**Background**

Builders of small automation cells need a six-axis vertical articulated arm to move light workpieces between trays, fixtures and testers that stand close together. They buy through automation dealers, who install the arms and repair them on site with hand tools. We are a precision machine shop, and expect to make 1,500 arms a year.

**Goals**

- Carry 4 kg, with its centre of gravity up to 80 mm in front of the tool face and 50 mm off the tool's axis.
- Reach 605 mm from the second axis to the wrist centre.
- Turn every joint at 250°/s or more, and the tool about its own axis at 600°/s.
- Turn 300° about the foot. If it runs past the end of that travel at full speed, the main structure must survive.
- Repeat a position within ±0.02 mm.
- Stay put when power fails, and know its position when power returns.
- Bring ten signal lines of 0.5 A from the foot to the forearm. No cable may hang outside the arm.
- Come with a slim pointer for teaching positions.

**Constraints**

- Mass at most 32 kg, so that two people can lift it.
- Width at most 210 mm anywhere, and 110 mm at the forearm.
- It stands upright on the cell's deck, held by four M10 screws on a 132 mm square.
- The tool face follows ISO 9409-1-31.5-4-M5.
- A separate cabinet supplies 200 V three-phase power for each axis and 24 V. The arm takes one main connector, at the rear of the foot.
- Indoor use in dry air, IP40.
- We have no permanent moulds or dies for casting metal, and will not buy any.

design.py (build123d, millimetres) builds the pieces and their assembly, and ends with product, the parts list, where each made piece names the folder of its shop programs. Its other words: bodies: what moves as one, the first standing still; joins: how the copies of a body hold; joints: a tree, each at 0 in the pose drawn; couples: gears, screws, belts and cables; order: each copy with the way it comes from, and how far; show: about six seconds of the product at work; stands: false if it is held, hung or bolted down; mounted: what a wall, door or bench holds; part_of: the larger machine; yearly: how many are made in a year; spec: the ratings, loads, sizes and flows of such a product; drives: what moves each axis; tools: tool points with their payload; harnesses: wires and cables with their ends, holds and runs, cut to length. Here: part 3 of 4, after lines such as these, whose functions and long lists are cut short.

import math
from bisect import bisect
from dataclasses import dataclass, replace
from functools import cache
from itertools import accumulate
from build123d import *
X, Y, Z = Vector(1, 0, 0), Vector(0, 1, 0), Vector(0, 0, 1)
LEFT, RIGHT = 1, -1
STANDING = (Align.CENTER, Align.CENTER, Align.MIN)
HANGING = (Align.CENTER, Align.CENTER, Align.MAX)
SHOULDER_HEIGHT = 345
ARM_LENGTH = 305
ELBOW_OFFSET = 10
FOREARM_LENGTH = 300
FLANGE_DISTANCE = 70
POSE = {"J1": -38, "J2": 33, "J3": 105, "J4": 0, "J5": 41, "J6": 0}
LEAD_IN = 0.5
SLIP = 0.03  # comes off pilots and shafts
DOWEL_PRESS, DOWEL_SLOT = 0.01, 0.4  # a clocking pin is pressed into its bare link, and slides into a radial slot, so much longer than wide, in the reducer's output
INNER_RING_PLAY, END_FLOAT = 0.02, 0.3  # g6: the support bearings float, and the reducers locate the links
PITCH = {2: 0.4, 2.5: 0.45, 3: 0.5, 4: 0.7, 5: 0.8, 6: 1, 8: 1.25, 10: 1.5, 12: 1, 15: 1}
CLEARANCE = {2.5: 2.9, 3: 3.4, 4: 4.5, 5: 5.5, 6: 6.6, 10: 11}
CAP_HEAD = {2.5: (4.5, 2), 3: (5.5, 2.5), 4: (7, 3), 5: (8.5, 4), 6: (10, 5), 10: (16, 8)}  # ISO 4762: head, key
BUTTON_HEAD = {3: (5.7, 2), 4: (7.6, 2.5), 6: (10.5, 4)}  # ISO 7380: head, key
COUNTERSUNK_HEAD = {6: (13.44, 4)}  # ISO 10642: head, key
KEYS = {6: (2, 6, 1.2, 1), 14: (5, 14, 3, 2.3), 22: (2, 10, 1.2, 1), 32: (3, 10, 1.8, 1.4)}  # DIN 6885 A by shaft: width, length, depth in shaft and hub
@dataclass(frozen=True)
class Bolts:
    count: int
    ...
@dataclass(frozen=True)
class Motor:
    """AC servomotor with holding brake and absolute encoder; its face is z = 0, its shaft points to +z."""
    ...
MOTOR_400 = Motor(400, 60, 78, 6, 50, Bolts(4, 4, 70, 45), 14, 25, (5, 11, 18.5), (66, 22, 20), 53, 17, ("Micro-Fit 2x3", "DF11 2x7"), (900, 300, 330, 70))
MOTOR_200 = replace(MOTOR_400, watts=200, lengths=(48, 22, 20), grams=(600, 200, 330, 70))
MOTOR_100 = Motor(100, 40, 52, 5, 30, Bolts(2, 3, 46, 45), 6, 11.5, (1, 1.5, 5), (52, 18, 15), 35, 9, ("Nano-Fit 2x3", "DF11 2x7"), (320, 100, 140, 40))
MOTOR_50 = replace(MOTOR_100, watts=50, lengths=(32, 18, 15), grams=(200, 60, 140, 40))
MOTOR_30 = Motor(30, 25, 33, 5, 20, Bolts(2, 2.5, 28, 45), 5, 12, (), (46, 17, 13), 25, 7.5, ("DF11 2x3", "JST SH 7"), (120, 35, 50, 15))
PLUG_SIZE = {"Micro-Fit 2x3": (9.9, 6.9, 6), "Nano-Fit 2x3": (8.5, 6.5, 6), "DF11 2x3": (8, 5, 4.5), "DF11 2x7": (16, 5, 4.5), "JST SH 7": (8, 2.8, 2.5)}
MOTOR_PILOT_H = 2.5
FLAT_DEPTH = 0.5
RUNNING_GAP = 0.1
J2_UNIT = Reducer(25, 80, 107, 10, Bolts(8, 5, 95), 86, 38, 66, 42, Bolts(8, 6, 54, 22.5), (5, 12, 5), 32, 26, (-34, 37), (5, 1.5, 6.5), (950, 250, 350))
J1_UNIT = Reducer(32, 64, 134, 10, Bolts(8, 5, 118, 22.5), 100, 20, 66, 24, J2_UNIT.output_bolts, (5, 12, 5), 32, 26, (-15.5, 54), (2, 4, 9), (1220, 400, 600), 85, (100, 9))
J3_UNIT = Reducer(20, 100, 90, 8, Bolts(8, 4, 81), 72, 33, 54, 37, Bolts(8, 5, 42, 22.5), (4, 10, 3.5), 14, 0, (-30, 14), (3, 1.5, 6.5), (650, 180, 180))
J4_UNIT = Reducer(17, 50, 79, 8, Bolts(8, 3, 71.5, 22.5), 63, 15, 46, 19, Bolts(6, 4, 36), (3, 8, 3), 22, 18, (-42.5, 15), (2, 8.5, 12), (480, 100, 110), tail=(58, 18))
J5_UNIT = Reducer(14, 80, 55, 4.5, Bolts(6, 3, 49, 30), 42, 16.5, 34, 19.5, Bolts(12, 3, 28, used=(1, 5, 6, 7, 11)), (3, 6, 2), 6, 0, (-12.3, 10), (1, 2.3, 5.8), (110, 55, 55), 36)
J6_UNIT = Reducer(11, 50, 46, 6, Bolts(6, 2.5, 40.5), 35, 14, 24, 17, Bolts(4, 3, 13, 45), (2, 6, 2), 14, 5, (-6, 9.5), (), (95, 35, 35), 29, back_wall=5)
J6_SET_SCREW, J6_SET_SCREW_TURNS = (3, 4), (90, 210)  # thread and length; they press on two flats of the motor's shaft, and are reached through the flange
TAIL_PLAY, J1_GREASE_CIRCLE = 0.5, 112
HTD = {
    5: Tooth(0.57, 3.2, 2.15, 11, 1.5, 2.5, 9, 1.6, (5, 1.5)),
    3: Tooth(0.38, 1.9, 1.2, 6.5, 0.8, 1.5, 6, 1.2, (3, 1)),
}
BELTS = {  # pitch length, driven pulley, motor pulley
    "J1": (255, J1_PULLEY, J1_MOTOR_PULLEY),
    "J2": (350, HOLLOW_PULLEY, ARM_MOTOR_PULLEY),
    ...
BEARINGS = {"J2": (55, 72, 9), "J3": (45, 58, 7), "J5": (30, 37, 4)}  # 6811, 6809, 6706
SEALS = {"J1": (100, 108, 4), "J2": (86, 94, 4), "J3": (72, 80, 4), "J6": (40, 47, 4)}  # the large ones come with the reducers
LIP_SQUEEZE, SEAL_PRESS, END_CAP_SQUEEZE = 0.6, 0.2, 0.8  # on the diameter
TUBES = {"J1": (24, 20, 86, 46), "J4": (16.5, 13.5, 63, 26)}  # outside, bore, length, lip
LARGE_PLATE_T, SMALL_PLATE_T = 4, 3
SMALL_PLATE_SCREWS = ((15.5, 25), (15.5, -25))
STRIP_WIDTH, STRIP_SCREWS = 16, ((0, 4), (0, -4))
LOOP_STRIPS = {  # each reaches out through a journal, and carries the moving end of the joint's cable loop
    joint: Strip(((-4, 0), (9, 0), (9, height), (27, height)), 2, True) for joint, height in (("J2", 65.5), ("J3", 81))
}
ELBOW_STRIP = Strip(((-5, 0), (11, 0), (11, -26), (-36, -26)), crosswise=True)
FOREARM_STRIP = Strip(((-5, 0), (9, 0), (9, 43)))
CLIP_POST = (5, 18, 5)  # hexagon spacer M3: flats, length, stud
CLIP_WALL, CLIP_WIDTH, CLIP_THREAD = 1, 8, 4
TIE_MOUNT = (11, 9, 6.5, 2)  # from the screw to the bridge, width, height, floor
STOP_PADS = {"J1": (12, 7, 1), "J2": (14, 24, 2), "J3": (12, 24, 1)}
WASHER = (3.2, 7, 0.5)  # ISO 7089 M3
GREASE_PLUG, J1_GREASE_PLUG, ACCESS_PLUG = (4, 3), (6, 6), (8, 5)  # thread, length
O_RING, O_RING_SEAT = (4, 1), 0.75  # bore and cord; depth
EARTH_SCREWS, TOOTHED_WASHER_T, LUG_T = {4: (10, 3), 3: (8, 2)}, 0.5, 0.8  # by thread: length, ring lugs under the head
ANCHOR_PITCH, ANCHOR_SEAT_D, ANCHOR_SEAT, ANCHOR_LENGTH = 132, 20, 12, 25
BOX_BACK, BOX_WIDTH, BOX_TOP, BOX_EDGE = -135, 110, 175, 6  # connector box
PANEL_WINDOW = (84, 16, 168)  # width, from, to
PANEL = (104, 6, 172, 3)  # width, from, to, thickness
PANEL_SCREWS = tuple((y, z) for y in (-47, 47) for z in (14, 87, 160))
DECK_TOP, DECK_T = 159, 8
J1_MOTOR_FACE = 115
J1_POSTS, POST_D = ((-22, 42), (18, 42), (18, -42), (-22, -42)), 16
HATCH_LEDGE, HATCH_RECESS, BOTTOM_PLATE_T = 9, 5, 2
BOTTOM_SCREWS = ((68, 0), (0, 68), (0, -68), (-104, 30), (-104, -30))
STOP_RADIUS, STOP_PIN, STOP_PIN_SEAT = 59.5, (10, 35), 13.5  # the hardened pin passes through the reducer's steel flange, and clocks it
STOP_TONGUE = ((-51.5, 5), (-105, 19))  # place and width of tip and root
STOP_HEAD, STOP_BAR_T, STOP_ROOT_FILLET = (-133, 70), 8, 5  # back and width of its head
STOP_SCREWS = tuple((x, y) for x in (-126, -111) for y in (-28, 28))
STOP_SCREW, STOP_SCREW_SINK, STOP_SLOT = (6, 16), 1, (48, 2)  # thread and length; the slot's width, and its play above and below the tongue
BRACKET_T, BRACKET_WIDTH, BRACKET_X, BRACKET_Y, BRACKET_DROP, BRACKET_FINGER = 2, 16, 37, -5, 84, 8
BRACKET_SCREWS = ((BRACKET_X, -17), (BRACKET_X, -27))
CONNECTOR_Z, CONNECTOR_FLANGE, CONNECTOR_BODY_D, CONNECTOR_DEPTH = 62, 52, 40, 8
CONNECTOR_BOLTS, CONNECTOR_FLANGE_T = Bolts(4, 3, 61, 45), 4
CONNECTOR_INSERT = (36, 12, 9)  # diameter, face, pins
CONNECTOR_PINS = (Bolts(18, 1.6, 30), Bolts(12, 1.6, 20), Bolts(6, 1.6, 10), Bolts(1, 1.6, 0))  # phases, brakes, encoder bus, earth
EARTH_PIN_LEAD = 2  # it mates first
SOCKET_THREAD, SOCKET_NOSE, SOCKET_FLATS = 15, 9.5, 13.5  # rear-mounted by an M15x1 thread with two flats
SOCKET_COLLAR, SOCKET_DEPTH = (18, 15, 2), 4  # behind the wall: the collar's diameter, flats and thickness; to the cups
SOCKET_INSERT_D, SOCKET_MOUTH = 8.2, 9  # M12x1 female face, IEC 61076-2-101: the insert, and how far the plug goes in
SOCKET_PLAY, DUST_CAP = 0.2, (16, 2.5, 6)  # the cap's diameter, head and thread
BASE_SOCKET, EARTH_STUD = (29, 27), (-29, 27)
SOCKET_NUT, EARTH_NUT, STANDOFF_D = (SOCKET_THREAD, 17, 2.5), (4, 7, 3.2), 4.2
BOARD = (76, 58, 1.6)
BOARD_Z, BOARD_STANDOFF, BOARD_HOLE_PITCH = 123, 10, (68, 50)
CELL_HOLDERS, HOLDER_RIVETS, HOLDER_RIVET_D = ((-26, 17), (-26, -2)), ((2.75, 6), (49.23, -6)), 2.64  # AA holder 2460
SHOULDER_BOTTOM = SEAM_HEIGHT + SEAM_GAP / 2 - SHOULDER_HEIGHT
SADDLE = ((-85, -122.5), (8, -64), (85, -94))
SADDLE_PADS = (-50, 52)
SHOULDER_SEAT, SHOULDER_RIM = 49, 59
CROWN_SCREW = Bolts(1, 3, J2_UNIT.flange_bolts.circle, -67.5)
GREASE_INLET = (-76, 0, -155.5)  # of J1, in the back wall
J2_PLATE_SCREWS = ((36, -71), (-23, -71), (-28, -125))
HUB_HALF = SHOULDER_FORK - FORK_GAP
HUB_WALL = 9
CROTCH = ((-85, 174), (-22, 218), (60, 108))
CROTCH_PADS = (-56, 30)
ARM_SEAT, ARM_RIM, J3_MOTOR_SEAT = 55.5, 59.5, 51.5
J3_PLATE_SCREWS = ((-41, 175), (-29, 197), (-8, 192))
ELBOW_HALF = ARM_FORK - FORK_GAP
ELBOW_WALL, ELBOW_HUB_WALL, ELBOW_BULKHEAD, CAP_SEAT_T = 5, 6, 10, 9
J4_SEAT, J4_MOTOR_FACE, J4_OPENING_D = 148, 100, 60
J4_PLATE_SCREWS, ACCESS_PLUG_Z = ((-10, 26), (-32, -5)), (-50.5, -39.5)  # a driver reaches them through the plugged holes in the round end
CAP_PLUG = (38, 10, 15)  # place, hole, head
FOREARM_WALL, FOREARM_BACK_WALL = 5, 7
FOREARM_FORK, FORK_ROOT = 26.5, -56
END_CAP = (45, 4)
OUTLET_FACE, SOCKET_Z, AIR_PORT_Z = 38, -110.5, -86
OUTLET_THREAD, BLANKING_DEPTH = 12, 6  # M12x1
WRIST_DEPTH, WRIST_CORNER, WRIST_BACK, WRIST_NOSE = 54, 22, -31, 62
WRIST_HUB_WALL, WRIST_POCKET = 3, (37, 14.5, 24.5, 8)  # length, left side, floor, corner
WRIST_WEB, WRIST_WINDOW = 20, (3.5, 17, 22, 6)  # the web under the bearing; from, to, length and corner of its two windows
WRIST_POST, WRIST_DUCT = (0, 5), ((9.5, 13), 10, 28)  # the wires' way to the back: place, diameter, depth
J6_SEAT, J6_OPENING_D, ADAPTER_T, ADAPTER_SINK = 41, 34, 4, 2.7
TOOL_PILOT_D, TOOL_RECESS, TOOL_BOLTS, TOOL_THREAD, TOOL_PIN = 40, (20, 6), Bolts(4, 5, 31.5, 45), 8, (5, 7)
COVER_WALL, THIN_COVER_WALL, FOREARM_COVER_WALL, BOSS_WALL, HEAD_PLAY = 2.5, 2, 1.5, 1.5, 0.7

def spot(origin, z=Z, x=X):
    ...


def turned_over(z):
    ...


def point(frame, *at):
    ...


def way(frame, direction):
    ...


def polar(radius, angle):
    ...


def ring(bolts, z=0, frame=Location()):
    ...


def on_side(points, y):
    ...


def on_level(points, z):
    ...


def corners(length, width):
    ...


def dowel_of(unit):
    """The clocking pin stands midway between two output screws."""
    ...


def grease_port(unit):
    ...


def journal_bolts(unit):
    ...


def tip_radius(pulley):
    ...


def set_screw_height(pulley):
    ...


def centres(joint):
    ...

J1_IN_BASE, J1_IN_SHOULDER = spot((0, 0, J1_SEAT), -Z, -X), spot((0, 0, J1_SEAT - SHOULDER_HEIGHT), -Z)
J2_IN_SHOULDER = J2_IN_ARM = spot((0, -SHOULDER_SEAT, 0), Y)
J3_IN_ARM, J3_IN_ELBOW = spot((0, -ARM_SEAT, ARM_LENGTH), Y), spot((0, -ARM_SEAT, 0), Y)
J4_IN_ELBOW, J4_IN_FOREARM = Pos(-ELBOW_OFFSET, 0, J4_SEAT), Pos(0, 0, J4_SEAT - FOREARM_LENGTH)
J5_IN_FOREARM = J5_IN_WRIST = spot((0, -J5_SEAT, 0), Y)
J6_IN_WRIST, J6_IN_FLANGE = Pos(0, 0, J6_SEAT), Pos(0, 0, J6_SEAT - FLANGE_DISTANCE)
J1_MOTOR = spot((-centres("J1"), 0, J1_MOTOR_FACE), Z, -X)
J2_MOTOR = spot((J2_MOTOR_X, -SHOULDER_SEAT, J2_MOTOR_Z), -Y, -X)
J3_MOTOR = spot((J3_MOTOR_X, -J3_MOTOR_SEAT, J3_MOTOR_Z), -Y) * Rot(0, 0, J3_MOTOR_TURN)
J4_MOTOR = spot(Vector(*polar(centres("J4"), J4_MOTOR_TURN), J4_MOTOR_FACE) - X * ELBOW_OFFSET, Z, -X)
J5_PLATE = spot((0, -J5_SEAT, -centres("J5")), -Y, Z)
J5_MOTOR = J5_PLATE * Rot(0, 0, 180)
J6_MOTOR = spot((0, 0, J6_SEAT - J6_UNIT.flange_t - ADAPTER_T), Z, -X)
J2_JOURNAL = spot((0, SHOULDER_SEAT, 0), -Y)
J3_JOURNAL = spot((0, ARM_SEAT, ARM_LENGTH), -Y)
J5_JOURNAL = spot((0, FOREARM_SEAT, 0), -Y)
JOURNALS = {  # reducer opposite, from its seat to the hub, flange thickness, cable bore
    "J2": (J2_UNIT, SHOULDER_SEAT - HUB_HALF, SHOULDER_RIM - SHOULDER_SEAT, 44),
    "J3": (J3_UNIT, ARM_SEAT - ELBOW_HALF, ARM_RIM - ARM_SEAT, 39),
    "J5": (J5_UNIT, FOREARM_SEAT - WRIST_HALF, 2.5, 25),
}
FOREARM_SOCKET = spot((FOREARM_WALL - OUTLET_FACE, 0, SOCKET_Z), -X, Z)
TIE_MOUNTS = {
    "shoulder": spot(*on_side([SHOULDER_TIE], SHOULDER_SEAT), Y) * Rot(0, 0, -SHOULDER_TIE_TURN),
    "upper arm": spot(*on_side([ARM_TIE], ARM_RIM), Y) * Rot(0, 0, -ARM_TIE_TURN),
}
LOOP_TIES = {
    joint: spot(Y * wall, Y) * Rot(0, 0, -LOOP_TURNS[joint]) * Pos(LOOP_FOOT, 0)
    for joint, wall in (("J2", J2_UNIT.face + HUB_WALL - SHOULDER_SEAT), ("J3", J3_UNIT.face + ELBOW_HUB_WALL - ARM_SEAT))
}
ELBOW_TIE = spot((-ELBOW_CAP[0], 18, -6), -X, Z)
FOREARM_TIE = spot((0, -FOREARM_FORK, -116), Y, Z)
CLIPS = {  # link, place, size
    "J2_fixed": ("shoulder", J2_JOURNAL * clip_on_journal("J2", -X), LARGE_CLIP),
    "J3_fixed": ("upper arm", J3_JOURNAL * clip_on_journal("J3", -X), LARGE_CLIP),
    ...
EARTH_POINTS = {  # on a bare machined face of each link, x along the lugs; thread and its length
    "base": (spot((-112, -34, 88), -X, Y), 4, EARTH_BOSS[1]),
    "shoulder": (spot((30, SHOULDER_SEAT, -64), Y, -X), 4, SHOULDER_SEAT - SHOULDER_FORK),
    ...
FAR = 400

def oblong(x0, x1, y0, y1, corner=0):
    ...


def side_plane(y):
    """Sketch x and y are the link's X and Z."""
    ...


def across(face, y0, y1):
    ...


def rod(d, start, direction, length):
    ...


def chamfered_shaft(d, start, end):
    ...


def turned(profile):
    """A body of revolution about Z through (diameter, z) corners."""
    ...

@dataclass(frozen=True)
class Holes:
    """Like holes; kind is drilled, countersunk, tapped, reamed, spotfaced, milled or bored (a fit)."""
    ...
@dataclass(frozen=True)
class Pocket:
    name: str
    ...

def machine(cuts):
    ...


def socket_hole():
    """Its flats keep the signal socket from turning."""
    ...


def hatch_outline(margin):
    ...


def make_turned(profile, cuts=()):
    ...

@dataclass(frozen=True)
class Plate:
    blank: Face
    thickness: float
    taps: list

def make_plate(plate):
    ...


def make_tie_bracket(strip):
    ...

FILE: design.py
def make_elbow_tie_bracket():
    return make_tie_bracket(ELBOW_STRIP)


def make_forearm_tie_bracket():
    return make_tie_bracket(FOREARM_STRIP)


def bottom_plate():
    with BuildSketch(mode=Mode.PRIVATE) as blank:
        add(hatch_outline(HATCH_LEDGE - 0.5))
        with Locations(*BOTTOM_SCREWS):
            Circle(CLEARANCE[3] / 2, mode=Mode.SUBTRACT)
    return Plate(blank.sketch.face(), BOTTOM_PLATE_T, [])


def make_bottom_plate():
    return make_plate(bottom_plate())


def panel_plate():
    """Sketch x and y are the base's Y and Z; the outer face is z = 0."""
    width, low, high, t = PANEL
    with BuildSketch(mode=Mode.PRIVATE) as blank:
        add(oblong(-width / 2, width / 2, low, high, 5))
        with Locations((0, CONNECTOR_Z)):
            Circle(CONNECTOR_BODY_D / 2 + 0.5, mode=Mode.SUBTRACT)
        with Locations(BASE_SOCKET):
            add(socket_hole(), mode=Mode.SUBTRACT)
        with Locations(*PANEL_SCREWS):
            Circle(CLEARANCE[4] / 2, mode=Mode.SUBTRACT)
    return Plate(blank.sketch.face(), t, [
        Holes("connector screws", "tapped", ring(CONNECTOR_BOLTS, t, Pos(0, CONNECTOR_Z)), -Z, CONNECTOR_BOLTS.d, t, True),
        Holes("earth stud", "tapped", on_level([EARTH_STUD], t), -Z, EARTH_NUT[0], t, True),
        Holes("standoffs", "drilled", [Vector(x, BOARD_Z + y, t) for x, y in corners(*BOARD_HOLE_PITCH)], -Z, STANDOFF_D, t, True),
    ])


def make_connector_panel():
    return make_plate(panel_plate())


def make_battery_board():
    length, width, t = BOARD
    with BuildPart() as board:
        Box(length, width, t, align=STANDING)
        with Locations(*corners(*BOARD_HOLE_PITCH)):
            Hole(1.6)
        with Locations(*CELL_HOLDERS), Locations(*HOLDER_RIVETS):
            Hole(HOLDER_RIVET_D / 2)
    return board.part


# ================================================================ bought units


def make_stator(motor):
    length, bolts = motor.lengths[0], motor.bolts
    with BuildPart() as stator:
        with BuildSketch():
            Rectangle(motor.frame, motor.frame)
            Circle(motor.corner_d / 2, mode=Mode.INTERSECT)
        extrude(amount=-motor.flange_t)
        with BuildSketch() as case:
            Rectangle(motor.frame, motor.frame)
            chamfer(case.vertices(), 0.3 * motor.frame)
        extrude(amount=-length)
        Cylinder((motor.pilot_d - SLIP) / 2, MOTOR_PILOT_H, align=STANDING)
        with Locations((0, 0, -motor.flange_t)):
            Cylinder(motor.frame / 4 + 0.5, length - 2 * motor.flange_t, align=HANGING, mode=Mode.SUBTRACT)
        Hole((motor.shaft_d + RUNNING_GAP) / 2)
        with Locations(*ring(bolts)):
            Hole((bolts.d if motor is MOTOR_30 else CLEARANCE[bolts.d]) / 2, motor.flange_t)
    return stator.part


def shaft_flat(d, z0, z1):
    return across(oblong(d / 2 - FLAT_DEPTH, d, z0, z1), -d, d)


def shaft_end(unit):
    """The end of a motor's or reducer's shaft that takes the pulley; z points into the shaft."""
    if isinstance(unit, Motor):
        return turned_over(unit.shaft_l)
    return turned_over(unit.shaft[1]) if unit.shaft[1] > unit.face else Pos(0, 0, unit.shaft[0])


def key_place(unit):
    _, length, depth, _ = KEYS[unit.shaft_d]
    return shaft_end(unit) * spot((depth - unit.shaft_d / 2, 0, unit.seat[0] + length / 2), -X, Z)


def make_key(shaft_d):
    width, length, *_ = KEYS[shaft_d]
    with BuildPart(mode=Mode.PRIVATE) as key:
        with BuildSketch():
            SlotOverall(length, width)
        extrude(amount=width)
    return key.part


def pulley_seat(unit):
    """The key drives the pulley; opposite it the set screw stands between two shoulders, and holds it endwise."""
    return [key_place(unit) * make_key(unit.shaft_d), shaft_end(unit) * shaft_flat(unit.shaft_d, *unit.seat[1:])]


def make_rotor(motor):
    length, gap = motor.lengths[0], motor.flange_t + RUNNING_GAP
    with BuildPart() as rotor:
        add(chamfered_shaft(motor.shaft_d - SLIP, 1 - length - motor.lengths[1], motor.shaft_l))
        add(rod(motor.frame / 2, -Z * gap, -Z, length - 2 * gap))
        flats = [Rot(0, 0, turn) * shaft_flat(motor.shaft_d, MOTOR_PILOT_H + 1, motor.shaft_l) for turn in J6_SET_SCREW_TURNS]
        add(pulley_seat(motor) if motor.seat else flats, mode=Mode.SUBTRACT)
    return rotor.part


def make_brake(motor):
    """Hangs from z = 0, the back of the stator."""
    with BuildPart() as brake:
        Cylinder(0.47 * motor.frame, motor.lengths[1], align=HANGING)
        Hole((motor.shaft_d + RUNNING_GAP) / 2)
    return brake.part


def socket_mouths(motor):
    """Power and encoder socket, side by side in the flat of the encoder's cap."""
    power, signal = (PLUG_SIZE[plug][0] for plug in motor.plugs)
    z = -motor.lengths[1] - motor.lengths[2] / 2
    return Vector(motor.socket_x, -signal / 2 - 1, z), Vector(motor.socket_x, power / 2 + 1, z)


def make_encoder(motor):
    with BuildPart() as encoder:
        with Locations((0, 0, -motor.lengths[1])):
            Cylinder(motor.encoder_d / 2, motor.lengths[2], align=HANGING)
        chamfer(encoder.edges().sort_by(Axis.Z)[0], 1.5)
        split(bisect_by=Plane.YZ.offset(motor.socket_x), keep=Keep.BOTTOM)
        for mouth, plug in zip(socket_mouths(motor), motor.plugs):
            width, height, depth = PLUG_SIZE[plug]
            with Locations(mouth):
                Box(2 * depth, width + 0.3, height + 0.3, mode=Mode.SUBTRACT)
    return encoder.part


def cup_depth(unit):
    return unit.face - 2 * unit.output_bolts.d - 1


def roller_race(unit, play):
    """The line between a reducer's case and its output, from the bottom of the cup to the end of the barrel."""
    d, start = unit.race_d + play, cup_depth(unit) - max(play, 0)
    middle = (cup_depth(unit) + unit.barrel_l) / 2
    return [(unit.cup_d + play, start), (d, start), (d, middle - 1), (d + 2, middle), (d, middle + 1), (d, unit.barrel_l)]


def j6_set_screw_places():
    """On the axis of the J6 reducer, within its back wall; z points out along each screw."""
    middle = Z * (J6_UNIT.back + J6_UNIT.back_wall / 2)
    return [spot(middle, way(J6_MOTOR, polar(1, turn)), Z) for turn in J6_SET_SCREW_TURNS]


def j6_set_screw_holes(d):
    return [Holes("set screw", "drilled", [place.position], way(place, Z), d, J6_UNIT.flange_d) for place in j6_set_screw_places()]

def make_circular_spline(unit):
    wall, inside, bore = unit.back + unit.back_wall, unit.cup_d + RUNNING_GAP, unit.shaft_d + RUNNING_GAP
    flange, barrel, tail = unit.flange_d - SLIP, unit.barrel_d - SLIP, [(unit.tail[0], z) for z in (unit.back, -unit.flange_t) if unit.tail[1]]
    profile = [
        (bore, unit.back), *tail, (flange, -unit.flange_t), (flange, 0), (barrel, 0), (barrel, unit.barrel_l - LEAD_IN), (barrel - 2 * LEAD_IN, unit.barrel_l),
        *roller_race(unit, RUNNING_GAP)[::-1], (inside, wall), (bore, wall),
    ]
    cuts = [Holes("flange screws", "drilled", ring(unit.flange_bolts), -Z, CLEARANCE[unit.flange_bolts.d], unit.flange_t)]
    if unit in (J2_UNIT, J3_UNIT):
        cuts.append(Holes("grease port", "drilled", ring(grease_port(unit), wall), -Z, GREASE_PLUG[0], unit.back_wall))
    if unit is J1_UNIT:
        cuts += [
            Holes("grease port", "drilled", ring(grease_port(unit), -unit.flange_t), Z, GREASE_PLUG[0], unit.flange_t - unit.back_wall),
            Holes("grease passage", "drilled", ring(grease_port(unit), -unit.flange_t / 2), X, GREASE_PLUG[0] - 1, (J1_GREASE_CIRCLE - inside) / 2 + 1),
            Holes("stop pin", "drilled", [X * STOP_RADIUS], -Z, STOP_PIN[0] + SLIP, unit.flange_t),
        ]
    if unit is J2_UNIT:
        cuts.append(Holes("cover screw", "drilled", ring(CROWN_SCREW), -Z, CROWN_SCREW.d, unit.flange_t))
    if unit is J6_UNIT:
        cuts += j6_set_screw_holes(CLEARANCE[J6_SET_SCREW[0]])
    return make_turned(profile, cuts)


def make_flexspline(unit):
    d, cup, mouth = unit.output_d - SLIP, unit.cup_d - SLIP, unit.back + unit.back_wall + RUNNING_GAP
    bore = unit.shaft_d + RUNNING_GAP if unit.shaft[1] > cup_depth(unit) else 0
    neck = [(d, unit.barrel_l)] if unit.wide_race else []
    profile = [(cup - 2, mouth), (cup, mouth), *roller_race(unit, -SLIP), *neck, (d, unit.face), (bore, unit.face), (bore, cup_depth(unit)), (cup - 2, cup_depth(unit))]
    (pin_d, pin_l, seated), clocking = unit.dowel, dowel_of(unit)
    with BuildSketch(Plane.XY.offset(unit.face)) as slot, PolarLocations(clocking.circle / 2, 1, clocking.first):
        SlotCenterToCenter(DOWEL_SLOT, pin_d + SLIP)
    return make_turned(profile, [
        Holes("output threads", "drilled", ring(unit.output_bolts, unit.face), -Z, unit.output_bolts.d, 2 * unit.output_bolts.d),
        Pocket("pin slot", slot.sketch.face(), -Z, pin_l - seated + END_FLOAT),
    ])


def make_wave_generator(unit):
    (start, end), back = unit.shaft, unit.back + unit.back_wall + LEAD_IN
    with BuildPart() as generator:
        add(chamfered_shaft(unit.shaft_d - SLIP, start, end))
        add(rod(unit.cup_d - 2 - RUNNING_GAP, Z * back, Z, unit.cup_d / 4))
        if unit.bore:
            Hole(unit.bore / 2)
        if unit.seat:
            add(pulley_seat(unit), mode=Mode.SUBTRACT)
        else:
            machine(j6_set_screw_holes(J6_SET_SCREW[0]))
    return generator.part


def make_belt(joint):
    """From the driven pulley at the origin to the motor's on +x; the teeth are drawn on the free spans only."""
    _, driven, driver = BELTS[joint]
    tooth, span = HTD[driven.pitch], centres(joint)
    large, small = tip_radius(driven), tip_radius(driver)
    angle = math.degrees(math.acos((large - small) / span))

    def tangents(rise, side):
        return Vector(polar(large + rise, side * angle)), Vector(polar(small + rise, side * angle)) + X * span

    def loop(rise):
        (a, b), (d, c) = tangents(rise, -1), tangents(rise, 1)
        return Face(Wire([
            Edge.make_line(a, b), Edge.make_three_point_arc(b, (span + small + rise, 0), c),
            Edge.make_line(c, d), Edge.make_three_point_arc(d, (-large - rise, 0), a),
        ]))

    with BuildPart() as belt:
        with BuildSketch():
            add(loop(tooth.belt_back))
            add(loop(0), mode=Mode.SUBTRACT)
            for side in (1, -1):
                a, b = tangents(-0.2, side)
                with Locations(*[a + (b - a).normalized() * k * driven.pitch for k in range(3, int((b - a).length / driven.pitch) - 1)]):
                    Circle(0.45 * tooth.groove_d)
        extrude(amount=tooth.belt_width / 2, both=True)
    return belt.part


def make_ring(bore, d, width):
    with BuildPart() as piece:
        Cylinder(d / 2, width, align=STANDING)
        Hole(bore / 2)
    return piece.part


def ball_race(d, width):
    return [(d, 0), (d, 0.35 * width), (d + 0.3 * width, width / 2), (d, 0.65 * width), (d, width)]


def make_inner_ring(bore, d, width):
    return make_turned([(bore, 0), *ball_race(bore + 0.4 * (d - bore), width), (bore, width)])


def make_outer_ring(bore, d, width):
    return make_turned([(d, 0), *ball_race(bore + 0.4 * (d - bore) + RUNNING_GAP, width), (d, width)])


def make_seal(shaft, d, width):
    lip, case = shaft - LIP_SQUEEZE, d + SEAL_PRESS
    return make_turned([(shaft + 1, 0), (case, 0), (case, width), (d - 2, width), (d - 2, 1), (shaft + 2.5, 1), (shaft + 1.5, width - 1), (lip, width - 1)])


def make_end_cap():
    d, width = END_CAP
    return make_turned([(0, 0), (d + END_CAP_SQUEEZE, 0), (d + END_CAP_SQUEEZE, width), (d - 4, width), (d - 4, 1.5), (0, 1.5)])


def make_pin(d, length):
    with BuildPart() as pin:
        Cylinder(d / 2, length, align=STANDING)
        chamfer(pin.edges().filter_by(GeomType.CIRCLE), d / 10)
    return pin.part


def key_socket(key, top, depth):
    with BuildSketch(Plane.XY.offset(top), mode=Mode.PRIVATE) as hexagon:
        RegularPolygon(key / 2, 6, major_radius=False)
    extrude(hexagon.sketch, -depth, mode=Mode.SUBTRACT)


@cache
def make_screw(standard, d, length):
    tip = [(0, -length), (0.77 * d, -length), (d, 0.12 * d - length), (d, 0)]
    with BuildPart() as screw:
        if standard == "ISO4762":
            head, key = CAP_HEAD[d]
            add(turned([*tip, (head, 0), (head, 0.9 * d), (0.9 * head, d), (0, d)]))
            key_socket(key, d, 0.55 * d)
        elif standard == "ISO7380":
            head, key = BUTTON_HEAD[d]
            add(turned([*tip, (head, 0), (head, 0.1 * d), (0.8 * head, 0.35 * d), (0.45 * head, 0.55 * d), (0, 0.55 * d)]))
            key_socket(key, 0.55 * d, 0.35 * d)
        elif standard == "ISO10642":
            head, key = COUNTERSUNK_HEAD[d]
            add(turned([*tip[:-1], (d, (d - head) / 2), (head, 0), (0, 0)]))
            key_socket(key, 0, 0.4 * d)
        else:
            add(turned([*tip, (0, 0)]))
            key_socket(d / 2, 0, 0.5 * d)
    return screw.part


def make_grease_plug():
    return make_screw("ISO7380", *GREASE_PLUG)


def make_earth_screw(d):
    """Its captive toothed washer lies under the head."""
    with BuildPart() as screw:
        add(make_screw("ISO7380", d, EARTH_SCREWS[d][0]))
        Cylinder(d, TOOTHED_WASHER_T, align=HANGING)
    return screw.part


def make_earth_nut():
    d, flats, height = EARTH_NUT
    with BuildPart() as nut:
        add(make_nut(d, flats, height + TOOTHED_WASHER_T))
        add(make_ring(d, flats + 1.5, TOOTHED_WASHER_T))
    return nut.part


def make_o_ring():
    bore, cord = O_RING
    with BuildPart() as seal:
        Torus((bore + cord) / 2, cord / 2)
    return seal.part


def make_nut(d, flats, height):
    with BuildPart() as nut:
        with BuildSketch():
            RegularPolygon(flats / 2, 6, major_radius=False)
            Circle(d / 2, mode=Mode.SUBTRACT)
        extrude(amount=height)
    return nut.part


def make_tie_mount():
    reach, width, height, floor = TIE_MOUNT
    with BuildPart() as mount:
        with BuildSketch(Plane.XZ):
            add(oblong(-width / 2, reach, 0, floor))
            with Locations((reach, height / 2)):
                Rectangle(reach, height)
                Rectangle(reach - 2 * floor, height - 3, mode=Mode.SUBTRACT)
        extrude(amount=width / 2, both=True)
        Hole(CLEARANCE[3] / 2)
    return mount.part


def make_stop_pad(joint):
    with BuildPart() as pad:
        Box(*STOP_PADS[joint], align=STANDING)
        fillet(pad.edges().filter_by(Axis.Z), 3)
    return pad.part


def make_hole_plug():
    (_, d, head), grip = CAP_PLUG, THIN_COVER_WALL + 0.3
    return make_turned([(0, -2 * grip), (d - 1, -2 * grip), (d + 1.2, -grip), (d, -grip), (d, 0), (head, 0), (head, 0.8), (head - 3, 1.5), (0, 1.5)])


def clip_mouth(size):
    bore, reach = size
    return Vector(reach, 0, bore / 2 + CLIP_WALL + RUNNING_GAP)


def make_cable_clip(size):
    bore, reach = size
    with BuildPart() as clip:
        with BuildSketch(Plane.XZ):
            add(oblong(-CLIP_WIDTH / 2, reach, 0, 2 * CLIP_WALL))
            with Locations((reach, clip_mouth(size).Z)):
                Circle(bore / 2 + CLIP_WALL)
                Circle(bore / 2, mode=Mode.SUBTRACT)
        extrude(amount=CLIP_WIDTH / 2, both=True)
        Hole(CLEARANCE[3] / 2)
    return clip.part


def make_clip_post():
    flats, length, stud = CLIP_POST
    with BuildPart() as post:
        add(make_nut(3, flats, length))
        add(rod(3, -Z * stud, Z, stud + length / 2))
    return post.part


def make_connector_shell():
    """The flange lies on z = 0; the solder cups point to -z."""
    body, back, insert = CONNECTOR_BODY_D, 2 - CONNECTOR_DEPTH, CONNECTOR_INSERT[0]
    with BuildPart() as shell:
        with BuildSketch():
            RectangleRounded(CONNECTOR_FLANGE, CONNECTOR_FLANGE, 4)
            Circle(body / 2, mode=Mode.SUBTRACT)
        extrude(amount=CONNECTOR_FLANGE_T)
        add(turned([(insert, back), (body, back), (body, 0), (46, 0), (46, 10), (52, 10), (52, 26), (46, 28), (body, 28), (body, 12), (insert, 12)]))
        with Locations(*ring(CONNECTOR_BOLTS)):
            Hole(CLEARANCE[CONNECTOR_BOLTS.d] / 2)
    return shell.part


def make_connector_insert():
    d, face, pin_length = CONNECTOR_INSERT
    with BuildPart() as insert:
        add(rod(d, Z * face, -Z, face + CONNECTOR_DEPTH))
        for pins in CONNECTOR_PINS:
            with Locations(*ring(pins, face)):
                Cylinder(pins.d / 2, pin_length + EARTH_PIN_LEAD * (pins.count == 1), align=STANDING)
    return insert.part


def make_signal_socket():
    """Female M12 socket for rear mounting: its collar lies under z = 0, against the inside of the wall, and the plug screws into its nose."""
    collar_d, collar_flats, collar_t = SOCKET_COLLAR
    with BuildPart() as socket:
        for d, flats, length in ((SOCKET_THREAD, SOCKET_FLATS, SOCKET_NOSE), (collar_d, collar_flats, -collar_t)):
            with BuildSketch():
                Circle(d / 2)
                Rectangle(flats, FAR, mode=Mode.INTERSECT)
            extrude(amount=length)
        Cylinder(OUTLET_THREAD / 2, SOCKET_DEPTH, align=HANGING)
        with BuildSketch(Plane.XY.offset(SOCKET_NOSE)):
            Circle(OUTLET_THREAD / 2)
            Circle(SOCKET_INSERT_D / 2, mode=Mode.SUBTRACT)
        extrude(amount=-SOCKET_MOUTH, mode=Mode.SUBTRACT)
    return socket.part


def make_dust_cap():
    (d, head, thread), bore = DUST_CAP, SOCKET_INSERT_D + 2 * SOCKET_PLAY
    return make_turned([(0, 0), (bore, 0), (bore, -thread), (OUTLET_THREAD, -thread), (OUTLET_THREAD, 0), (d, 0), (d, head - 1), (d - 1, head), (0, head)])


def make_blanking_plug():
    with BuildPart() as plug:
        add(turned([(0, -BLANKING_DEPTH), (OUTLET_THREAD, -BLANKING_DEPTH), (OUTLET_THREAD, 0), (18, 0), (18, 2), (16, 2), (16, 5), (15, 6), (0, 6)]))
        key_socket(5, 6, 4)
    return plug.part



BASE = Pos(0, 0, ANCHOR_LENGTH - ANCHOR_SEAT) * Rot(0, 0, -90)  # the anchor screws reach down into the deck
SHOULDER = BASE * Pos(0, 0, SHOULDER_HEIGHT) * Rot(0, 0, POSE["J1"])
ARM = SHOULDER * Rot(0, POSE["J2"], 0)
ELBOW = ARM * Pos(0, 0, ARM_LENGTH) * Rot(0, POSE["J3"], 0)
FOREARM = ELBOW * Pos(-ELBOW_OFFSET, 0, FOREARM_LENGTH) * Rot(0, 0, POSE["J4"])
WRIST = FOREARM * Rot(0, POSE["J5"], 0)
FLANGE = WRIST * Pos(0, 0, FLANGE_DISTANCE) * Rot(0, 0, POSE["J6"])
PANEL_FACE = BASE * spot(X * (BOX_BACK - PANEL[3]), X, Y)
BOARD_PLACE = PANEL_FACE * Pos(0, BOARD_Z, BOARD_STANDOFF)
LINKS = {"base": BASE, "shoulder": SHOULDER, "upper arm": ARM, "elbow": ELBOW, "forearm": FOREARM, "wrist": WRIST, "flange": FLANGE}

# ================================================================ fitting, from the base out

PLACES, BODIES, BOUGHT, JOINS, ORDER, SHAFT_JOINTS, COUPLES, MOTORS, EARTHS, HOLDERS = {}, {}, {}, [], [], [], [], {}, {}, {}
NITRILE = {"material": "rubber NBR", "finish": "black rubber"}


def numbers(vector):
    return [round(v, 6) for v in vector]


def fit(piece, body, *places, **bought):
    """Adds copies of a piece to a body, and gives their names."""
    known = PLACES.setdefault(piece, [])
    names = [f"{piece}-{len(known) + k + 1}" for k in range(len(places))]
    known += places
    BODIES.setdefault(body, []).extend(names)
    if bought:
        BOUGHT[piece] = bought
    return names


def put(names, side=None, travel=30):
    return {"put": names} if side is None else {"put": names, "from": numbers(side), "travel": travel}


def led_in(names, frame, *moves):
    """A way in of several straight moves, given from the place outward."""
    return {"put": names, "path": [numbers(way(frame, move)) for move in moves]}


def built_aside(name, steps, side, travel):
    return [{"group": name, "steps": steps}, put([f"@{name}"], side, travel)]


def pressed(names, into, side, travel=20):
    JOINS.extend([name, into, "press"] for name in names)
    return put(names, side, travel)


def screws(body, frame, heads, into, d, length, standard="ISO4762"):
    # Cap screws are class 12.9; all screws of the drives, set screws too, go in with threadlocker
    kind = {"ISO4762": "Cap screw", "ISO7380": "Button screw", "ISO10642": "Countersunk screw", "ISO4026": "Set screw"}[standard]
    places = [frame * Location(Plane(head, z_dir=-into)) for head in heads]
    names = fit(f"{kind} M{d}x{length}", body, *places, bought=f"{standard} M{d}x{length}", finish="blackened steel")
    return put(names, way(frame, -into), length + 1)


def pin(body, place, d, length):
    # Pins are m6, drawn at their nominal size
    return fit(f"Dowel {d}x{length}", body, place, bought=f"ISO2338 {d}x{length}")


def pinned_link(piece, link, unit, reducer):
    """The clocking pin is pressed into the bare link on an anvil, so that no press force goes through the reducer's bearing."""
    (d, length, seated), output = unit.dowel, LINKS[link] * reducer
    housing, dowel = fit(piece, link, LINKS[link]), pin(link, output * Pos(*ring(dowel_of(unit), unit.face + seated - length)), d, length)
    return [put(housing), pressed(dowel, *housing, way(output, -Z), 50)]


def threads(bolts, z, depth, male=False):
    return [{"male": male, "d": bolts.d, "pitch": PITCH[bolts.d], "from": numbers(at), "to": numbers(at - Z * depth)} for at in ring(bolts, z)]


def male_thread(d, length):
    return threads(Bolts(1, d, 0), 0, length, True)


def female_thread(d, top, length):
    return threads(Bolts(1, d, 0), top, length)


def j6_hub_threads():
    d = J6_SET_SCREW[0]
    ends = [[numbers(point(place, 0, 0, size / 2)) for size in (J6_UNIT.shaft_d, J6_UNIT.bore)] for place in j6_set_screw_places()]
    return [{"male": False, "d": d, "pitch": PITCH[d], "from": start, "to": end} for start, end in ends]


def shaft_joint(name, link, place):
    SHAFT_JOINTS.append({"name": name, "type": "hinge", "on": link, "moves": name, "at": numbers(place.position), "axis": numbers(way(place, Z))})


def reducer_steps(joint, unit, case, output, reversed_unit=False):
    """case and output are (body, place). A reversed unit stands on its output, and its case turns."""
    sold = dict(bought=f"strain wave reducer size {unit.size}, {unit.ratio}:1, sealed, with crossed-roller output bearing", material="alloy steel 42CrMo4")
    link, place = output if reversed_unit else case
    bolts, size = unit.output_bolts, f"Size {unit.size}"
    crown = threads(CROWN_SCREW, 0, unit.flange_t) if unit is J2_UNIT else []
    port = threads(grease_port(unit), unit.back + unit.back_wall, unit.back_wall) if unit in (J2_UNIT, J3_UNIT) else []
    hub = j6_hub_threads() if unit is J6_UNIT else []
    spline = fit(f"{size} circular spline", *case, **sold, finish="blackened steel", grams=unit.grams[0], threads=crown + port)
    cup = fit(f"{size} flexspline", *output, **sold, finish="steel", grams=unit.grams[1], threads=threads(bolts, unit.face, 2 * bolts.d))
    generator = fit(f"{joint} wave generator", f"{joint} input", place, **sold, finish="steel", grams=unit.grams[2], threads=hub)
    shaft_joint(f"{joint} input", link, place)
    ratio, turning = (unit.ratio + 1, spline) if reversed_unit else (unit.ratio, cup)
    COUPLES.append({"follows": f"{joint} input", "drive": joint, "ratio": -ratio, "between": generator + turning, "unit": True})
    steps = [put(spline + cup + generator)]
    if port:
        (d, length), seat = GREASE_PLUG, case[1] * spot(*ring(grease_port(unit), -unit.flange_t), -Z)
        plug = fit("Grease plug", case[0], seat, bought=f"sealing plug M{d}x{length}", finish="zinc steel", threads=male_thread(d, length))
        steps.append(put(plug, way(seat, Z), 40))
    if joint in TUBES:
        body, mouth = (case[0], case[1] * Pos(0, 0, unit.back)) if reversed_unit else (output[0], output[1] * turned_over(unit.face))
        steps.append(pressed(fit(f"{joint} guide tube", body, mouth), (spline if reversed_unit else cup)[0], way(mouth, -Z), TUBES[joint][2] + 10))
    return steps


def motor_step(joint, motor, link, place, rotor_body):
    name, back = f"Motor {motor.watts} W", place * Pos(0, 0, -motor.lengths[0])
    sold = f"AC servomotor 200 V {motor.watts} W, {motor.frame} frame, 6000 rpm, with 24 V holding brake and absolute encoder"
    tapped = threads(motor.bolts, 0, motor.flange_t) if motor is MOTOR_30 else []
    parts = [
        *fit(f"{name} stator", link, place, bought=sold, finish="dark grey paint", grams=motor.grams[0], threads=tapped),
        *fit(f"{name} rotor", rotor_body, place, bought=sold, finish="steel", grams=motor.grams[1]),
        *fit(f"{name} brake", link, back, bought=sold, finish="zinc steel", grams=motor.grams[2]),
        *fit(f"{name} encoder", link, back, bought=sold, finish="black plastic", grams=motor.grams[3]),
    ]
    MOTORS[joint] = (motor, back, parts)
    return put(parts)


def key_step(unit, body, frame):
    (width, length, *_), place = KEYS[unit.shaft_d], frame * key_place(unit)
    key = fit(f"Key {width}x{length}", body, place, bought=f"parallel key DIN 6885 A {width}x{width}x{length}", material="steel C45", finish="steel")
    return put(key, way(place, Z), 2 * width)


def pulley_steps(piece, pulley, body, place, side):
    d, length = pulley.set_screw
    head = Vector(FLAT_DEPTH - pulley.bore / 2 - length, 0, set_screw_height(pulley))
    wheel, screw = fit(piece, body, place), screws(body, place, [head], X, d, length, "ISO4026")
    return [put(wheel, side, 25), {**screw, "travel": math.ceil(tip_radius(pulley) - pulley.bore / 2) + 2}]


@dataclass(frozen=True)
class BeltDrive:
    """The plate's screws are tightened last, with the motor drawn along its slots against the belt."""
    motor: list
    plate_screws: dict
    driven_pulley: list
    belt: list


def belt_drive(joint, link, motor, at, unit, reducer, plate, plate_screws, pulleys):
    """Motor, plate, pulleys and belt of one axis; plate is (piece, place, thickness), all in the link's frame."""
    frame, (length, driven, driver) = LINKS[link], BELTS[joint]
    tooth, shaft, rotor = HTD[driven.pitch], way(at, Z), f"{joint} rotor"
    middle = point(at, 0, 0, plate[2] + 2 + tooth.width / 2 if joint == "J1" else motor.shaft_l - tooth.width / 2)
    centre = reducer.position + shaft * (middle - reducer.position).dot(shaft)
    small = pulley_steps(pulleys[1], driver, rotor, frame * spot(middle + shaft * tooth.width / 2, -shaft, way(at, -X)), way(frame, shaft))
    outward = way(frame, (centre - reducer.position).normalized())
    large = pulley_steps(pulleys[0], driven, f"{joint} input", frame * spot(centre - shaft * tooth.width / 2, shaft, way(reducer, -X)), outward)
    steps = [
        motor_step(joint, motor, link, frame * at, rotor),
        key_step(motor, rotor, frame * at),
        put(fit(plate[0], link, frame * plate[1]), way(frame, shaft)),
        screws(link, frame * at, ring(motor.bolts, -motor.flange_t), Z, motor.bolts.d, motor.flange_t + plate[2]),
        *small,
    ]
    belt = fit(
        f"{joint} belt", link, frame * spot(centre, shaft, middle - centre),
        bought=f"timing belt HTD {length}-{driven.pitch}M-{tooth.belt_width}", material="rubber CR", finish="black rubber",
    )
    shaft_joint(rotor, link, frame * spot(at.position, way(reducer, Z)))
    COUPLES.append({"follows": rotor, "drive": f"{joint} input", "between": small[0]["put"] + large[0]["put"], "belt": belt[0]})
    heads, into, screw_length = plate_screws
    fixing = screws(link, frame, heads, into, motor.bolts.d, screw_length)
    return BeltDrive(steps, fixing, [key_step(unit, f"{joint} input", frame * reducer), *large], belt)


def seal_step(joint, body, place, housing):
    shaft, d, width = SEALS[joint]
    seal = fit(f"Lip seal {shaft}x{d}", body, place, bought=f"rotary shaft seal {shaft}x{d}x{width} NBR", **NITRILE)
    return pressed(seal, housing, way(place, -Z), 8)


def output_screws(body, frame, unit, wall, length):
    standard = "ISO7380" if unit is J5_UNIT else "ISO4762"  # the J6 motor passes over these low heads
    return {**screws(body, frame, ring(unit.output_bolts, unit.face + wall), -Z, unit.output_bolts.d, length, standard), "travel": 170}


def hub_steps(joint, link, piece, half, reducer):
    return [*pinned_link(piece, link, JOURNALS[joint][0], reducer), seal_step(joint, link, LINKS[link] * spot(-Y * half, Y), f"{piece}-1")]


def bearing_step(joint, fork, link, seat):
    sold = dict(bought="ball bearing {}x{}x{} 2RS C3".format(*BEARINGS[joint]), material="bearing steel 100Cr6", finish="steel")
    outer, inner = fit(f"{joint} bearing outer ring", link, seat, **sold), fit(f"{joint} bearing inner ring", fork, seat, **sold)
    JOINS.append([*outer, BODIES[link][0], "press"])
    return put(outer + inner, way(seat, -Z), 60)


def bracket_steps(piece, link, at, strip, *moves):
    place = LINKS[link] * at
    return [led_in(fit(piece, link, place), place, *moves), {**screws(link, place, on_level(STRIP_SCREWS, strip.t), -Z, 3, 6), "travel": 170}]


def clip_steps(name):
    link, at, (bore, _) = CLIPS[name]
    place = LINKS[link] * at
    HOLDERS[name] = fit(f"Cable clip {bore}", link, place, bought=f"P-clip {bore} mm for M3", material="PA6", finish="white plastic")
    return [put(HOLDERS[name], way(place, Z)), screws(link, place, [Z * 2 * CLIP_WALL], -Z, 3, 5 if name.endswith("fixed") else 6, "ISO7380")]


def fork_steps(joint, fork, link, in_fork, in_link, journal, wall, lengths, washer_t=0):
    """The reducer enters from the right; its output is screwed through the left cheek, which bearing and journal then close."""
    unit, reach, journal_t, _ = JOURNALS[joint]
    case, output, seat, d = LINKS[fork] * in_fork, LINKS[link] * in_link, LINKS[fork] * journal, unit.flange_bolts.d
    heads = ring(unit.flange_bolts, -unit.flange_t - washer_t)
    return [
        *built_aside(f"{joint} reducer", reducer_steps(joint, unit, (fork, case), (link, output)), way(case, -Z), 70),
        *([put(fit("Washer", fork, *[case * Pos(at) for at in heads], bought=f"ISO7089 M{d}"), way(case, -Z))] if washer_t else []),
        screws(fork, case, heads, Z, d, lengths[0]),
        output_screws(link, output, unit, wall, lengths[1]),
        bearing_step(joint, fork, link, seat * Pos(0, 0, reach)),
        put(fit(f"{joint} journal", fork, seat), way(seat, -Z), 60),
        screws(fork, seat, ring(journal_bolts(unit), -journal_t), Z, d, lengths[2], "ISO4762" if joint == "J2" else "ISO7380"),  # low heads under the loops
        *clip_steps(f"{joint}_fixed"),
        *(bracket_steps(f"{joint} loop bracket", link, LOOP_TIES[joint], LOOP_STRIPS[joint], Z * 120) if joint in LOOP_TIES else []),
    ]


def glued_pads(joint, link, places, on):
    sold = "self-adhesive urethane bumper pad {}x{}x{}".format(*STOP_PADS[joint])
    pads = fit(f"{joint} stop pad", link, *places, bought=sold, material="TPU", finish="light grey plastic")
    JOINS.extend([pad, on, "glue"] for pad in pads)
    return pads


def stop_pads(joint, link, floor, xs):
    """The next link lands on the two slopes of the fork's floor, within two degrees past the ends of its travel."""
    places, line = [], on_side(floor, 0)
    for a, b, x in zip(line, line[1:], xs):
        places.append(LINKS[link] * spot(a + (b - a) * (x - a.X) / (b.X - a.X), (b - a).cross(Y), b - a))
    return put(glued_pads(joint, link, places, BODIES[link][0]), way(LINKS[link], Z), 250)


def stop_bar_steps():
    place = BASE * Pos(0, 0, PANEL_WINDOW[2] - STOP_BAR_T)
    bar = fit("J1 stop bar", "base", place)
    steps = [put(bar)]
    for side in (LEFT, RIGHT):
        tip, root = (Vector(x, side * width / 2, STOP_BAR_T / 2) for x, width in STOP_TONGUE)
        along = (root - tip).normalized()
        flank = place * spot(tip + along * (STOP_PADS["J1"][0] / 2 + 1), along.cross(Z) * side, along)
        steps.append(put(glued_pads("J1", "base", [flank], *bar), way(flank, Z)))
    fixing = screws("base", BASE, on_level(STOP_SCREWS, BOX_TOP - STOP_SCREW_SINK), -Z, *STOP_SCREW, "ISO10642")
    return [*built_aside("stop bar", steps, way(BASE, -X), 100), fixing]


def tie_mount_steps(link):
    place = LINKS[link] * TIE_MOUNTS[link]
    HOLDERS[link] = fit("Tie mount", link, place, bought="screw-on cable tie mount M3", material="PA6", finish="white plastic")
    return [put(HOLDERS[link], way(place, Z)), screws(link, place, [Z * TIE_MOUNT[3]], -Z, 3, 6, "ISO7380")]


def cover_steps(piece, link, outward, points, d=3, length=8, floor=COVER_WALL):
    frame = LINKS[link]
    return [put(fit(piece, link, frame), way(frame, outward), 45), screws(link, frame, [at + outward * floor for at in points], -outward, d, length)]


def earth_screw(link):
    at, d, _ = EARTH_POINTS[link]
    length, lugs = EARTH_SCREWS[d]
    place = LINKS[link] * at * Pos(0, 0, lugs * LUG_T + TOOTHED_WASHER_T)
    sold = dict(bought=f"earth screw M{d}x{length} with captive toothed washer", finish="zinc steel", threads=male_thread(d, length))
    (EARTHS[link],) = fit(f"Earth screw M{d}", link, place, **sold)
    return put([EARTHS[link]], way(place, Z), length + 1)


def socket_steps(body, place, wall, *moves):
    """The socket comes from inside with its leads on; nut and dust cap go on from outside."""
    (d, _, nut_h), cap_thread, out = SOCKET_NUT, DUST_CAP[2], way(place, Z)
    sold = dict(bought="M12 12-pin female panel socket for rear mounting, M15x1", finish="steel", material="brass C360", grams=12)
    mouth = female_thread(OUTLET_THREAD, SOCKET_NOSE, SOCKET_MOUTH)
    socket = fit("Signal socket", body, place, **sold, threads=threads(Bolts(1, d, 0), SOCKET_NOSE, SOCKET_NOSE, True) + mouth)
    nut = dict(bought="lock nut of the M15x1 socket", material="brass C360", finish="blackened steel", threads=female_thread(d, nut_h, nut_h))
    cap = dict(bought="dust cap M12x1", material="PA6", finish="black plastic", threads=male_thread(OUTLET_THREAD, cap_thread))
    return [
        led_in(socket, place, *moves),
        put(fit("Socket nut", body, place * Pos(0, 0, wall), **nut), out, 15),
        put(fit("Dust cap", body, place * Pos(0, 0, SOCKET_NOSE), **cap), out, 15),
    ]


def fit_base_and_shoulder():
    case, output = SHOULDER * J1_IN_SHOULDER, BASE * J1_IN_BASE
    ORDER.extend([*pinned_link("Base", "base", J1_UNIT, J1_IN_BASE), seal_step("J1", "base", BASE * turned_over(DECK_TOP), "Base-1")])
    o_ring = case * Pos(*ring(grease_port(J1_UNIT), -J1_UNIT.flange_t - O_RING_SEAT / 2))
    plug = dict(bought="sealing plug M{}x{}".format(*J1_GREASE_PLUG), finish="zinc steel", threads=male_thread(*J1_GREASE_PLUG))
    striker = SHOULDER * spot((STOP_RADIUS, 0, SHOULDER_BOTTOM + STOP_PIN_SEAT), -Z)
    hardened = dict(bought="hardened dowel pin ISO 8734 A {}x{}".format(*STOP_PIN), material="bearing steel 100Cr6", finish="steel")
    shoulder = [
        put(fit("Shoulder", "shoulder", SHOULDER)),
        pressed(fit("Dowel {}x{}".format(*STOP_PIN), "shoulder", striker, **hardened), "Shoulder-1", -Z),
        put(fit("O-ring", "shoulder", o_ring, bought="ORING {}x{}".format(*O_RING), **NITRILE), -Z),
        *built_aside("J1 reducer", reducer_steps("J1", J1_UNIT, ("shoulder", case), ("base", output), True), -Z, 40),
        screws("shoulder", case, ring(J1_UNIT.flange_bolts), -Z, J1_UNIT.flange_bolts.d, 20),
        put(fit("J1 grease plug", "shoulder", SHOULDER * spot(GREASE_INLET, -X, Z), **plug), way(SHOULDER, -X)),
    ]
    plate, fixing = ("J1 motor plate", Pos(0, 0, J1_MOTOR_FACE), LARGE_PLATE_T), (on_level(J1_POSTS, J1_MOTOR_FACE), Z, 12)
    drive = belt_drive("J1", "base", MOTOR_400, J1_MOTOR, J1_UNIT, J1_IN_BASE, plate, fixing, ("J1 pulley", "J1 motor pulley"))
    bracket = [put(fit("Cable bracket", "base", BASE * plate[1]), -Z), screws("base", BASE, on_level(BRACKET_SCREWS, J1_MOTOR_FACE - BRACKET_T), Z, 4, 6)]
    ORDER.extend([
        *built_aside("shoulder", shoulder, Z, 90),
        output_screws("base", output, J1_UNIT, HUB_WALL, 16),
        *drive.driven_pulley,
        put(drive.belt, -Z, 150),
        *built_aside("J1 motor", drive.motor + bracket, -Z, 150),
        drive.plate_screws,
        *stop_bar_steps(),
    ])


def fit_upper_arm():
    plate = ("J2 motor plate", Location(side_plane(-SHOULDER_SEAT)), LARGE_PLATE_T)
    fixing = (on_side(J2_PLATE_SCREWS, -SHOULDER_SEAT - LARGE_PLATE_T), Y, 12)
    hub = hub_steps("J2", "upper arm", "Upper arm", HUB_HALF, J2_IN_ARM)
    ORDER.extend([stop_pads("J2", "shoulder", SADDLE, SADDLE_PADS), *built_aside("upper arm", hub, way(ARM, Z), 130)])
    ORDER.extend(fork_steps("J2", "shoulder", "upper arm", J2_IN_SHOULDER, J2_IN_ARM, J2_JOURNAL, HUB_WALL, (20, 16, 20)))
    drive = belt_drive("J2", "shoulder", MOTOR_400, J2_MOTOR, J2_UNIT, J2_IN_SHOULDER, plate, fixing, ("Hollow shaft pulley", "Arm motor pulley"))
    ORDER.extend([*built_aside("J2 motor", drive.motor, way(SHOULDER, -Y), 150), put(drive.belt, way(SHOULDER, -Y)), *drive.driven_pulley, drive.plate_screws])
    ORDER.extend(tie_mount_steps("shoulder") + tie_mount_steps("upper arm"))


def fit_elbow():
    plate = ("J3 motor plate", Location(side_plane(-J3_MOTOR_SEAT)), LARGE_PLATE_T)
    fixing = (on_side(J3_PLATE_SCREWS, -J3_MOTOR_SEAT - LARGE_PLATE_T), Y, 12)
    hub = hub_steps("J3", "elbow", "Elbow housing", ELBOW_HALF, J3_IN_ELBOW)
    ORDER.extend([stop_pads("J3", "upper arm", CROTCH, CROTCH_PADS), *built_aside("elbow", hub, way(ARM, Z), 150)])
    ORDER.extend(fork_steps("J3", "upper arm", "elbow", J3_IN_ARM, J3_IN_ELBOW, J3_JOURNAL, ELBOW_HUB_WALL, (14, 14, 10)))
    drive = belt_drive("J3", "upper arm", MOTOR_200, J3_MOTOR, J3_UNIT, J3_IN_ARM, plate, fixing, ("J3 pulley", "Arm motor pulley"))
    ORDER.extend([*built_aside("J3 motor", drive.motor, way(ARM, -Y), 120), put(drive.belt, way(ARM, -Y)), *drive.driven_pulley, drive.plate_screws])

def fit_forearm():
    case, output, along = ELBOW * J4_IN_ELBOW, FOREARM * J4_IN_FOREARM, way(ELBOW, Z)
    reducer = reducer_steps("J4", J4_UNIT, ("elbow", case), ("forearm", output))
    plate, fixing = ("J4 motor plate", Pos(0, 0, J4_MOTOR_FACE), SMALL_PLATE_T), (on_level(J4_PLATE_SCREWS, J4_MOTOR_FACE), Z, 12)
    drive = belt_drive("J4", "elbow", MOTOR_100, J4_MOTOR, J4_UNIT, J4_IN_ELBOW, plate, fixing, ("J4 pulley", "Small motor pulley"))
    end_cap = fit("End cap", "forearm", FOREARM * turned_over(FORK_ROOT), bought="sealing end cap 45x4 NBR", **NITRILE)
    air_port = FOREARM * spot((-OUTLET_FACE, 0, AIR_PORT_Z), -X, Z)
    sold = dict(bought="blanking plug M12x1", material="PA6", finish="black plastic")
    plug = fit("Blanking plug", "forearm", air_port, **sold, threads=male_thread(OUTLET_THREAD, BLANKING_DEPTH))
    ORDER.extend([
        *built_aside("J4 reducer", reducer + drive.driven_pulley, along, 90),
        screws("elbow", case, ring(J4_UNIT.flange_bolts), -Z, J4_UNIT.flange_bolts.d, 16),
        led_in(drive.belt, ELBOW, -Z * 14, -X * 100),
        {"group": "J4 motor", "steps": drive.motor},
        led_in(["@J4 motor"], ELBOW, -Z * 7, Y * 1.5, -Z * 3, -X * 110),
        drive.plate_screws,
        *bracket_steps("Elbow tie bracket", "elbow", ELBOW_TIE, ELBOW_STRIP, Z, X * 48, Z * 60),
        *built_aside("forearm", pinned_link("Forearm", "forearm", J4_UNIT, J4_IN_FOREARM), along, 30),
        output_screws("forearm", output, J4_UNIT, FOREARM_BACK_WALL, 12),
        *bracket_steps("Forearm tie bracket", "forearm", FOREARM_TIE, FOREARM_STRIP, Z * 90),
        *clip_steps("cheek"),
        pressed(end_cap, "Forearm-1", along, 100),
        put(plug, way(FOREARM, -X), 15),
    ])


def fit_wrist():
    case, output, along = WRIST * J6_IN_WRIST, FLANGE * J6_IN_FLANGE, way(WRIST, Z)
    _, length, stud = CLIP_POST
    post = dict(bought=f"hexagon spacer M3x{length}, male and female", finish="zinc steel", threads=male_thread(3, stud) + female_thread(3, length, length / 2))
    ORDER.extend([
        *built_aside("wrist", pinned_link("Wrist housing", "wrist", J5_UNIT, J5_IN_WRIST), way(FOREARM, Z), 90),
        *fork_steps("J5", "forearm", "wrist", J5_IN_FOREARM, J5_IN_WRIST, J5_JOURNAL, WRIST_HUB_WALL, (10, 8, 8), washer_t=WASHER[2]),
        put(fit("Clip post", "wrist", WRIST * spot(*on_side([WRIST_POST], WRIST_WEB), Y), **post), way(WRIST, Y)),
        *clip_steps("J5_moving"),
    ])
    head = Z * (MOTOR_30.shaft_d / 2 - FLAT_DEPTH + J6_SET_SCREW[1])
    motor = [
        motor_step("J6", MOTOR_30, "wrist", WRIST * J6_MOTOR, "J6 input"),
        put(fit("J6 motor adapter", "wrist", WRIST * J6_MOTOR), along),
        screws("wrist", WRIST * J6_MOTOR, ring(MOTOR_30.bolts, ADAPTER_T - ADAPTER_SINK), -Z, MOTOR_30.bolts.d, 6),
        *built_aside("J6 reducer", reducer_steps("J6", J6_UNIT, ("wrist", case), ("flange", output)), along, 40),
        *(screws("J6 input", case * place, [head], -Z, *J6_SET_SCREW, "ISO4026") | {"travel": 30} for place in j6_set_screw_places()),
    ]
    plate = ("Small motor plate", J5_PLATE, SMALL_PLATE_T)
    fixing = ([point(J5_PLATE, *at, SMALL_PLATE_T) for at in SMALL_PLATE_SCREWS], Y, 8)
    drive = belt_drive("J5", "forearm", MOTOR_50, J5_MOTOR, J5_UNIT, J5_IN_FOREARM, plate, fixing, ("J5 pulley", "Small motor pulley"))
    ORDER.extend([
        *built_aside("J5 motor", drive.motor, way(FOREARM, -Y), 90),
        *drive.driven_pulley,
        {"put": drive.belt, "in_place": "threaded"},  # hooked over the driven pulley's rim, then slid onto the open end of the motor's
        drive.plate_screws,
        *built_aside("J6 drive", motor, along, 115),
        screws("wrist", case, ring(J6_UNIT.flange_bolts), -Z, J6_UNIT.flange_bolts.d, 16),
        seal_step("J6", "wrist", WRIST * turned_over(WRIST_NOSE), "Wrist housing-1"),
        *map(earth_screw, EARTH_POINTS),
        *built_aside("flange", pinned_link("Tool flange", "flange", J6_UNIT, J6_IN_FLANGE), along, 30),
        screws("flange", FLANGE, ring(J6_UNIT.output_bolts, -TOOL_RECESS[1] - J6_UNIT.output_bolts.d), -Z, J6_UNIT.output_bolts.d, 8),
        *socket_steps("forearm", FOREARM * FOREARM_SOCKET, FOREARM_WALL, -Z * 20.75, Y * 60),
    ])


def fit_panel():
    inward, t = way(PANEL_FACE, Z), PANEL[3]
    posts = [Vector(x, BOARD_Z + y) for x, y in corners(*BOARD_HOLE_PITCH)]
    sold, place = "circular flange receptacle, 36 solder pins and leading earth, 250 V 10 A", PANEL_FACE * spot(Y * CONNECTOR_Z, -Z)
    connector = [
        *fit("Connector shell", "base", place, bought=sold, material="zinc", finish="dark grey paint", grams=140),
        *fit("Connector insert", "base", place, bought=sold, material="PBT-GF30", finish="black plastic", grams=40),
    ]
    stud = female_thread(EARTH_NUT[0], EARTH_NUT[2] + TOOTHED_WASHER_T, EARTH_NUT[2])
    earth_nut = dict(bought="earth nut M4 with captive toothed washer", finish="zinc steel", threads=stud)
    panel = [
        put(fit("Connector panel", "base", PANEL_FACE)),
        pressed(fit("Standoff", "base", *[PANEL_FACE * Pos(at) for at in posts], bought=f"STANDOFF M3x{BOARD_STANDOFF}"), "Connector panel-1", -inward),
        put(connector, -inward),
        screws("base", PANEL_FACE, ring(CONNECTOR_BOLTS, -CONNECTOR_FLANGE_T, Pos(0, CONNECTOR_Z)), Z, CONNECTOR_BOLTS.d, 8),
        *socket_steps("base", PANEL_FACE * spot((*BASE_SOCKET, t), -Z), t, -Z * 30),
        screws("base", PANEL_FACE, [Vector(EARTH_STUD)], Z, 4, 10),
        put(fit("Earth nut", "base", PANEL_FACE * Pos(*EARTH_STUD, t + 2 * LUG_T), **earth_nut), inward),
        put(fit("Battery board", "base", BOARD_PLACE), inward),
        screws("base", BOARD_PLACE, on_level(corners(*BOARD_HOLE_PITCH), BOARD[2]), -Z, 3, 6),
    ]
    ORDER.extend([*built_aside("panel", panel, -inward, 50), screws("base", PANEL_FACE, on_level(PANEL_SCREWS, 0), Z, 4, 10, "ISO7380")])
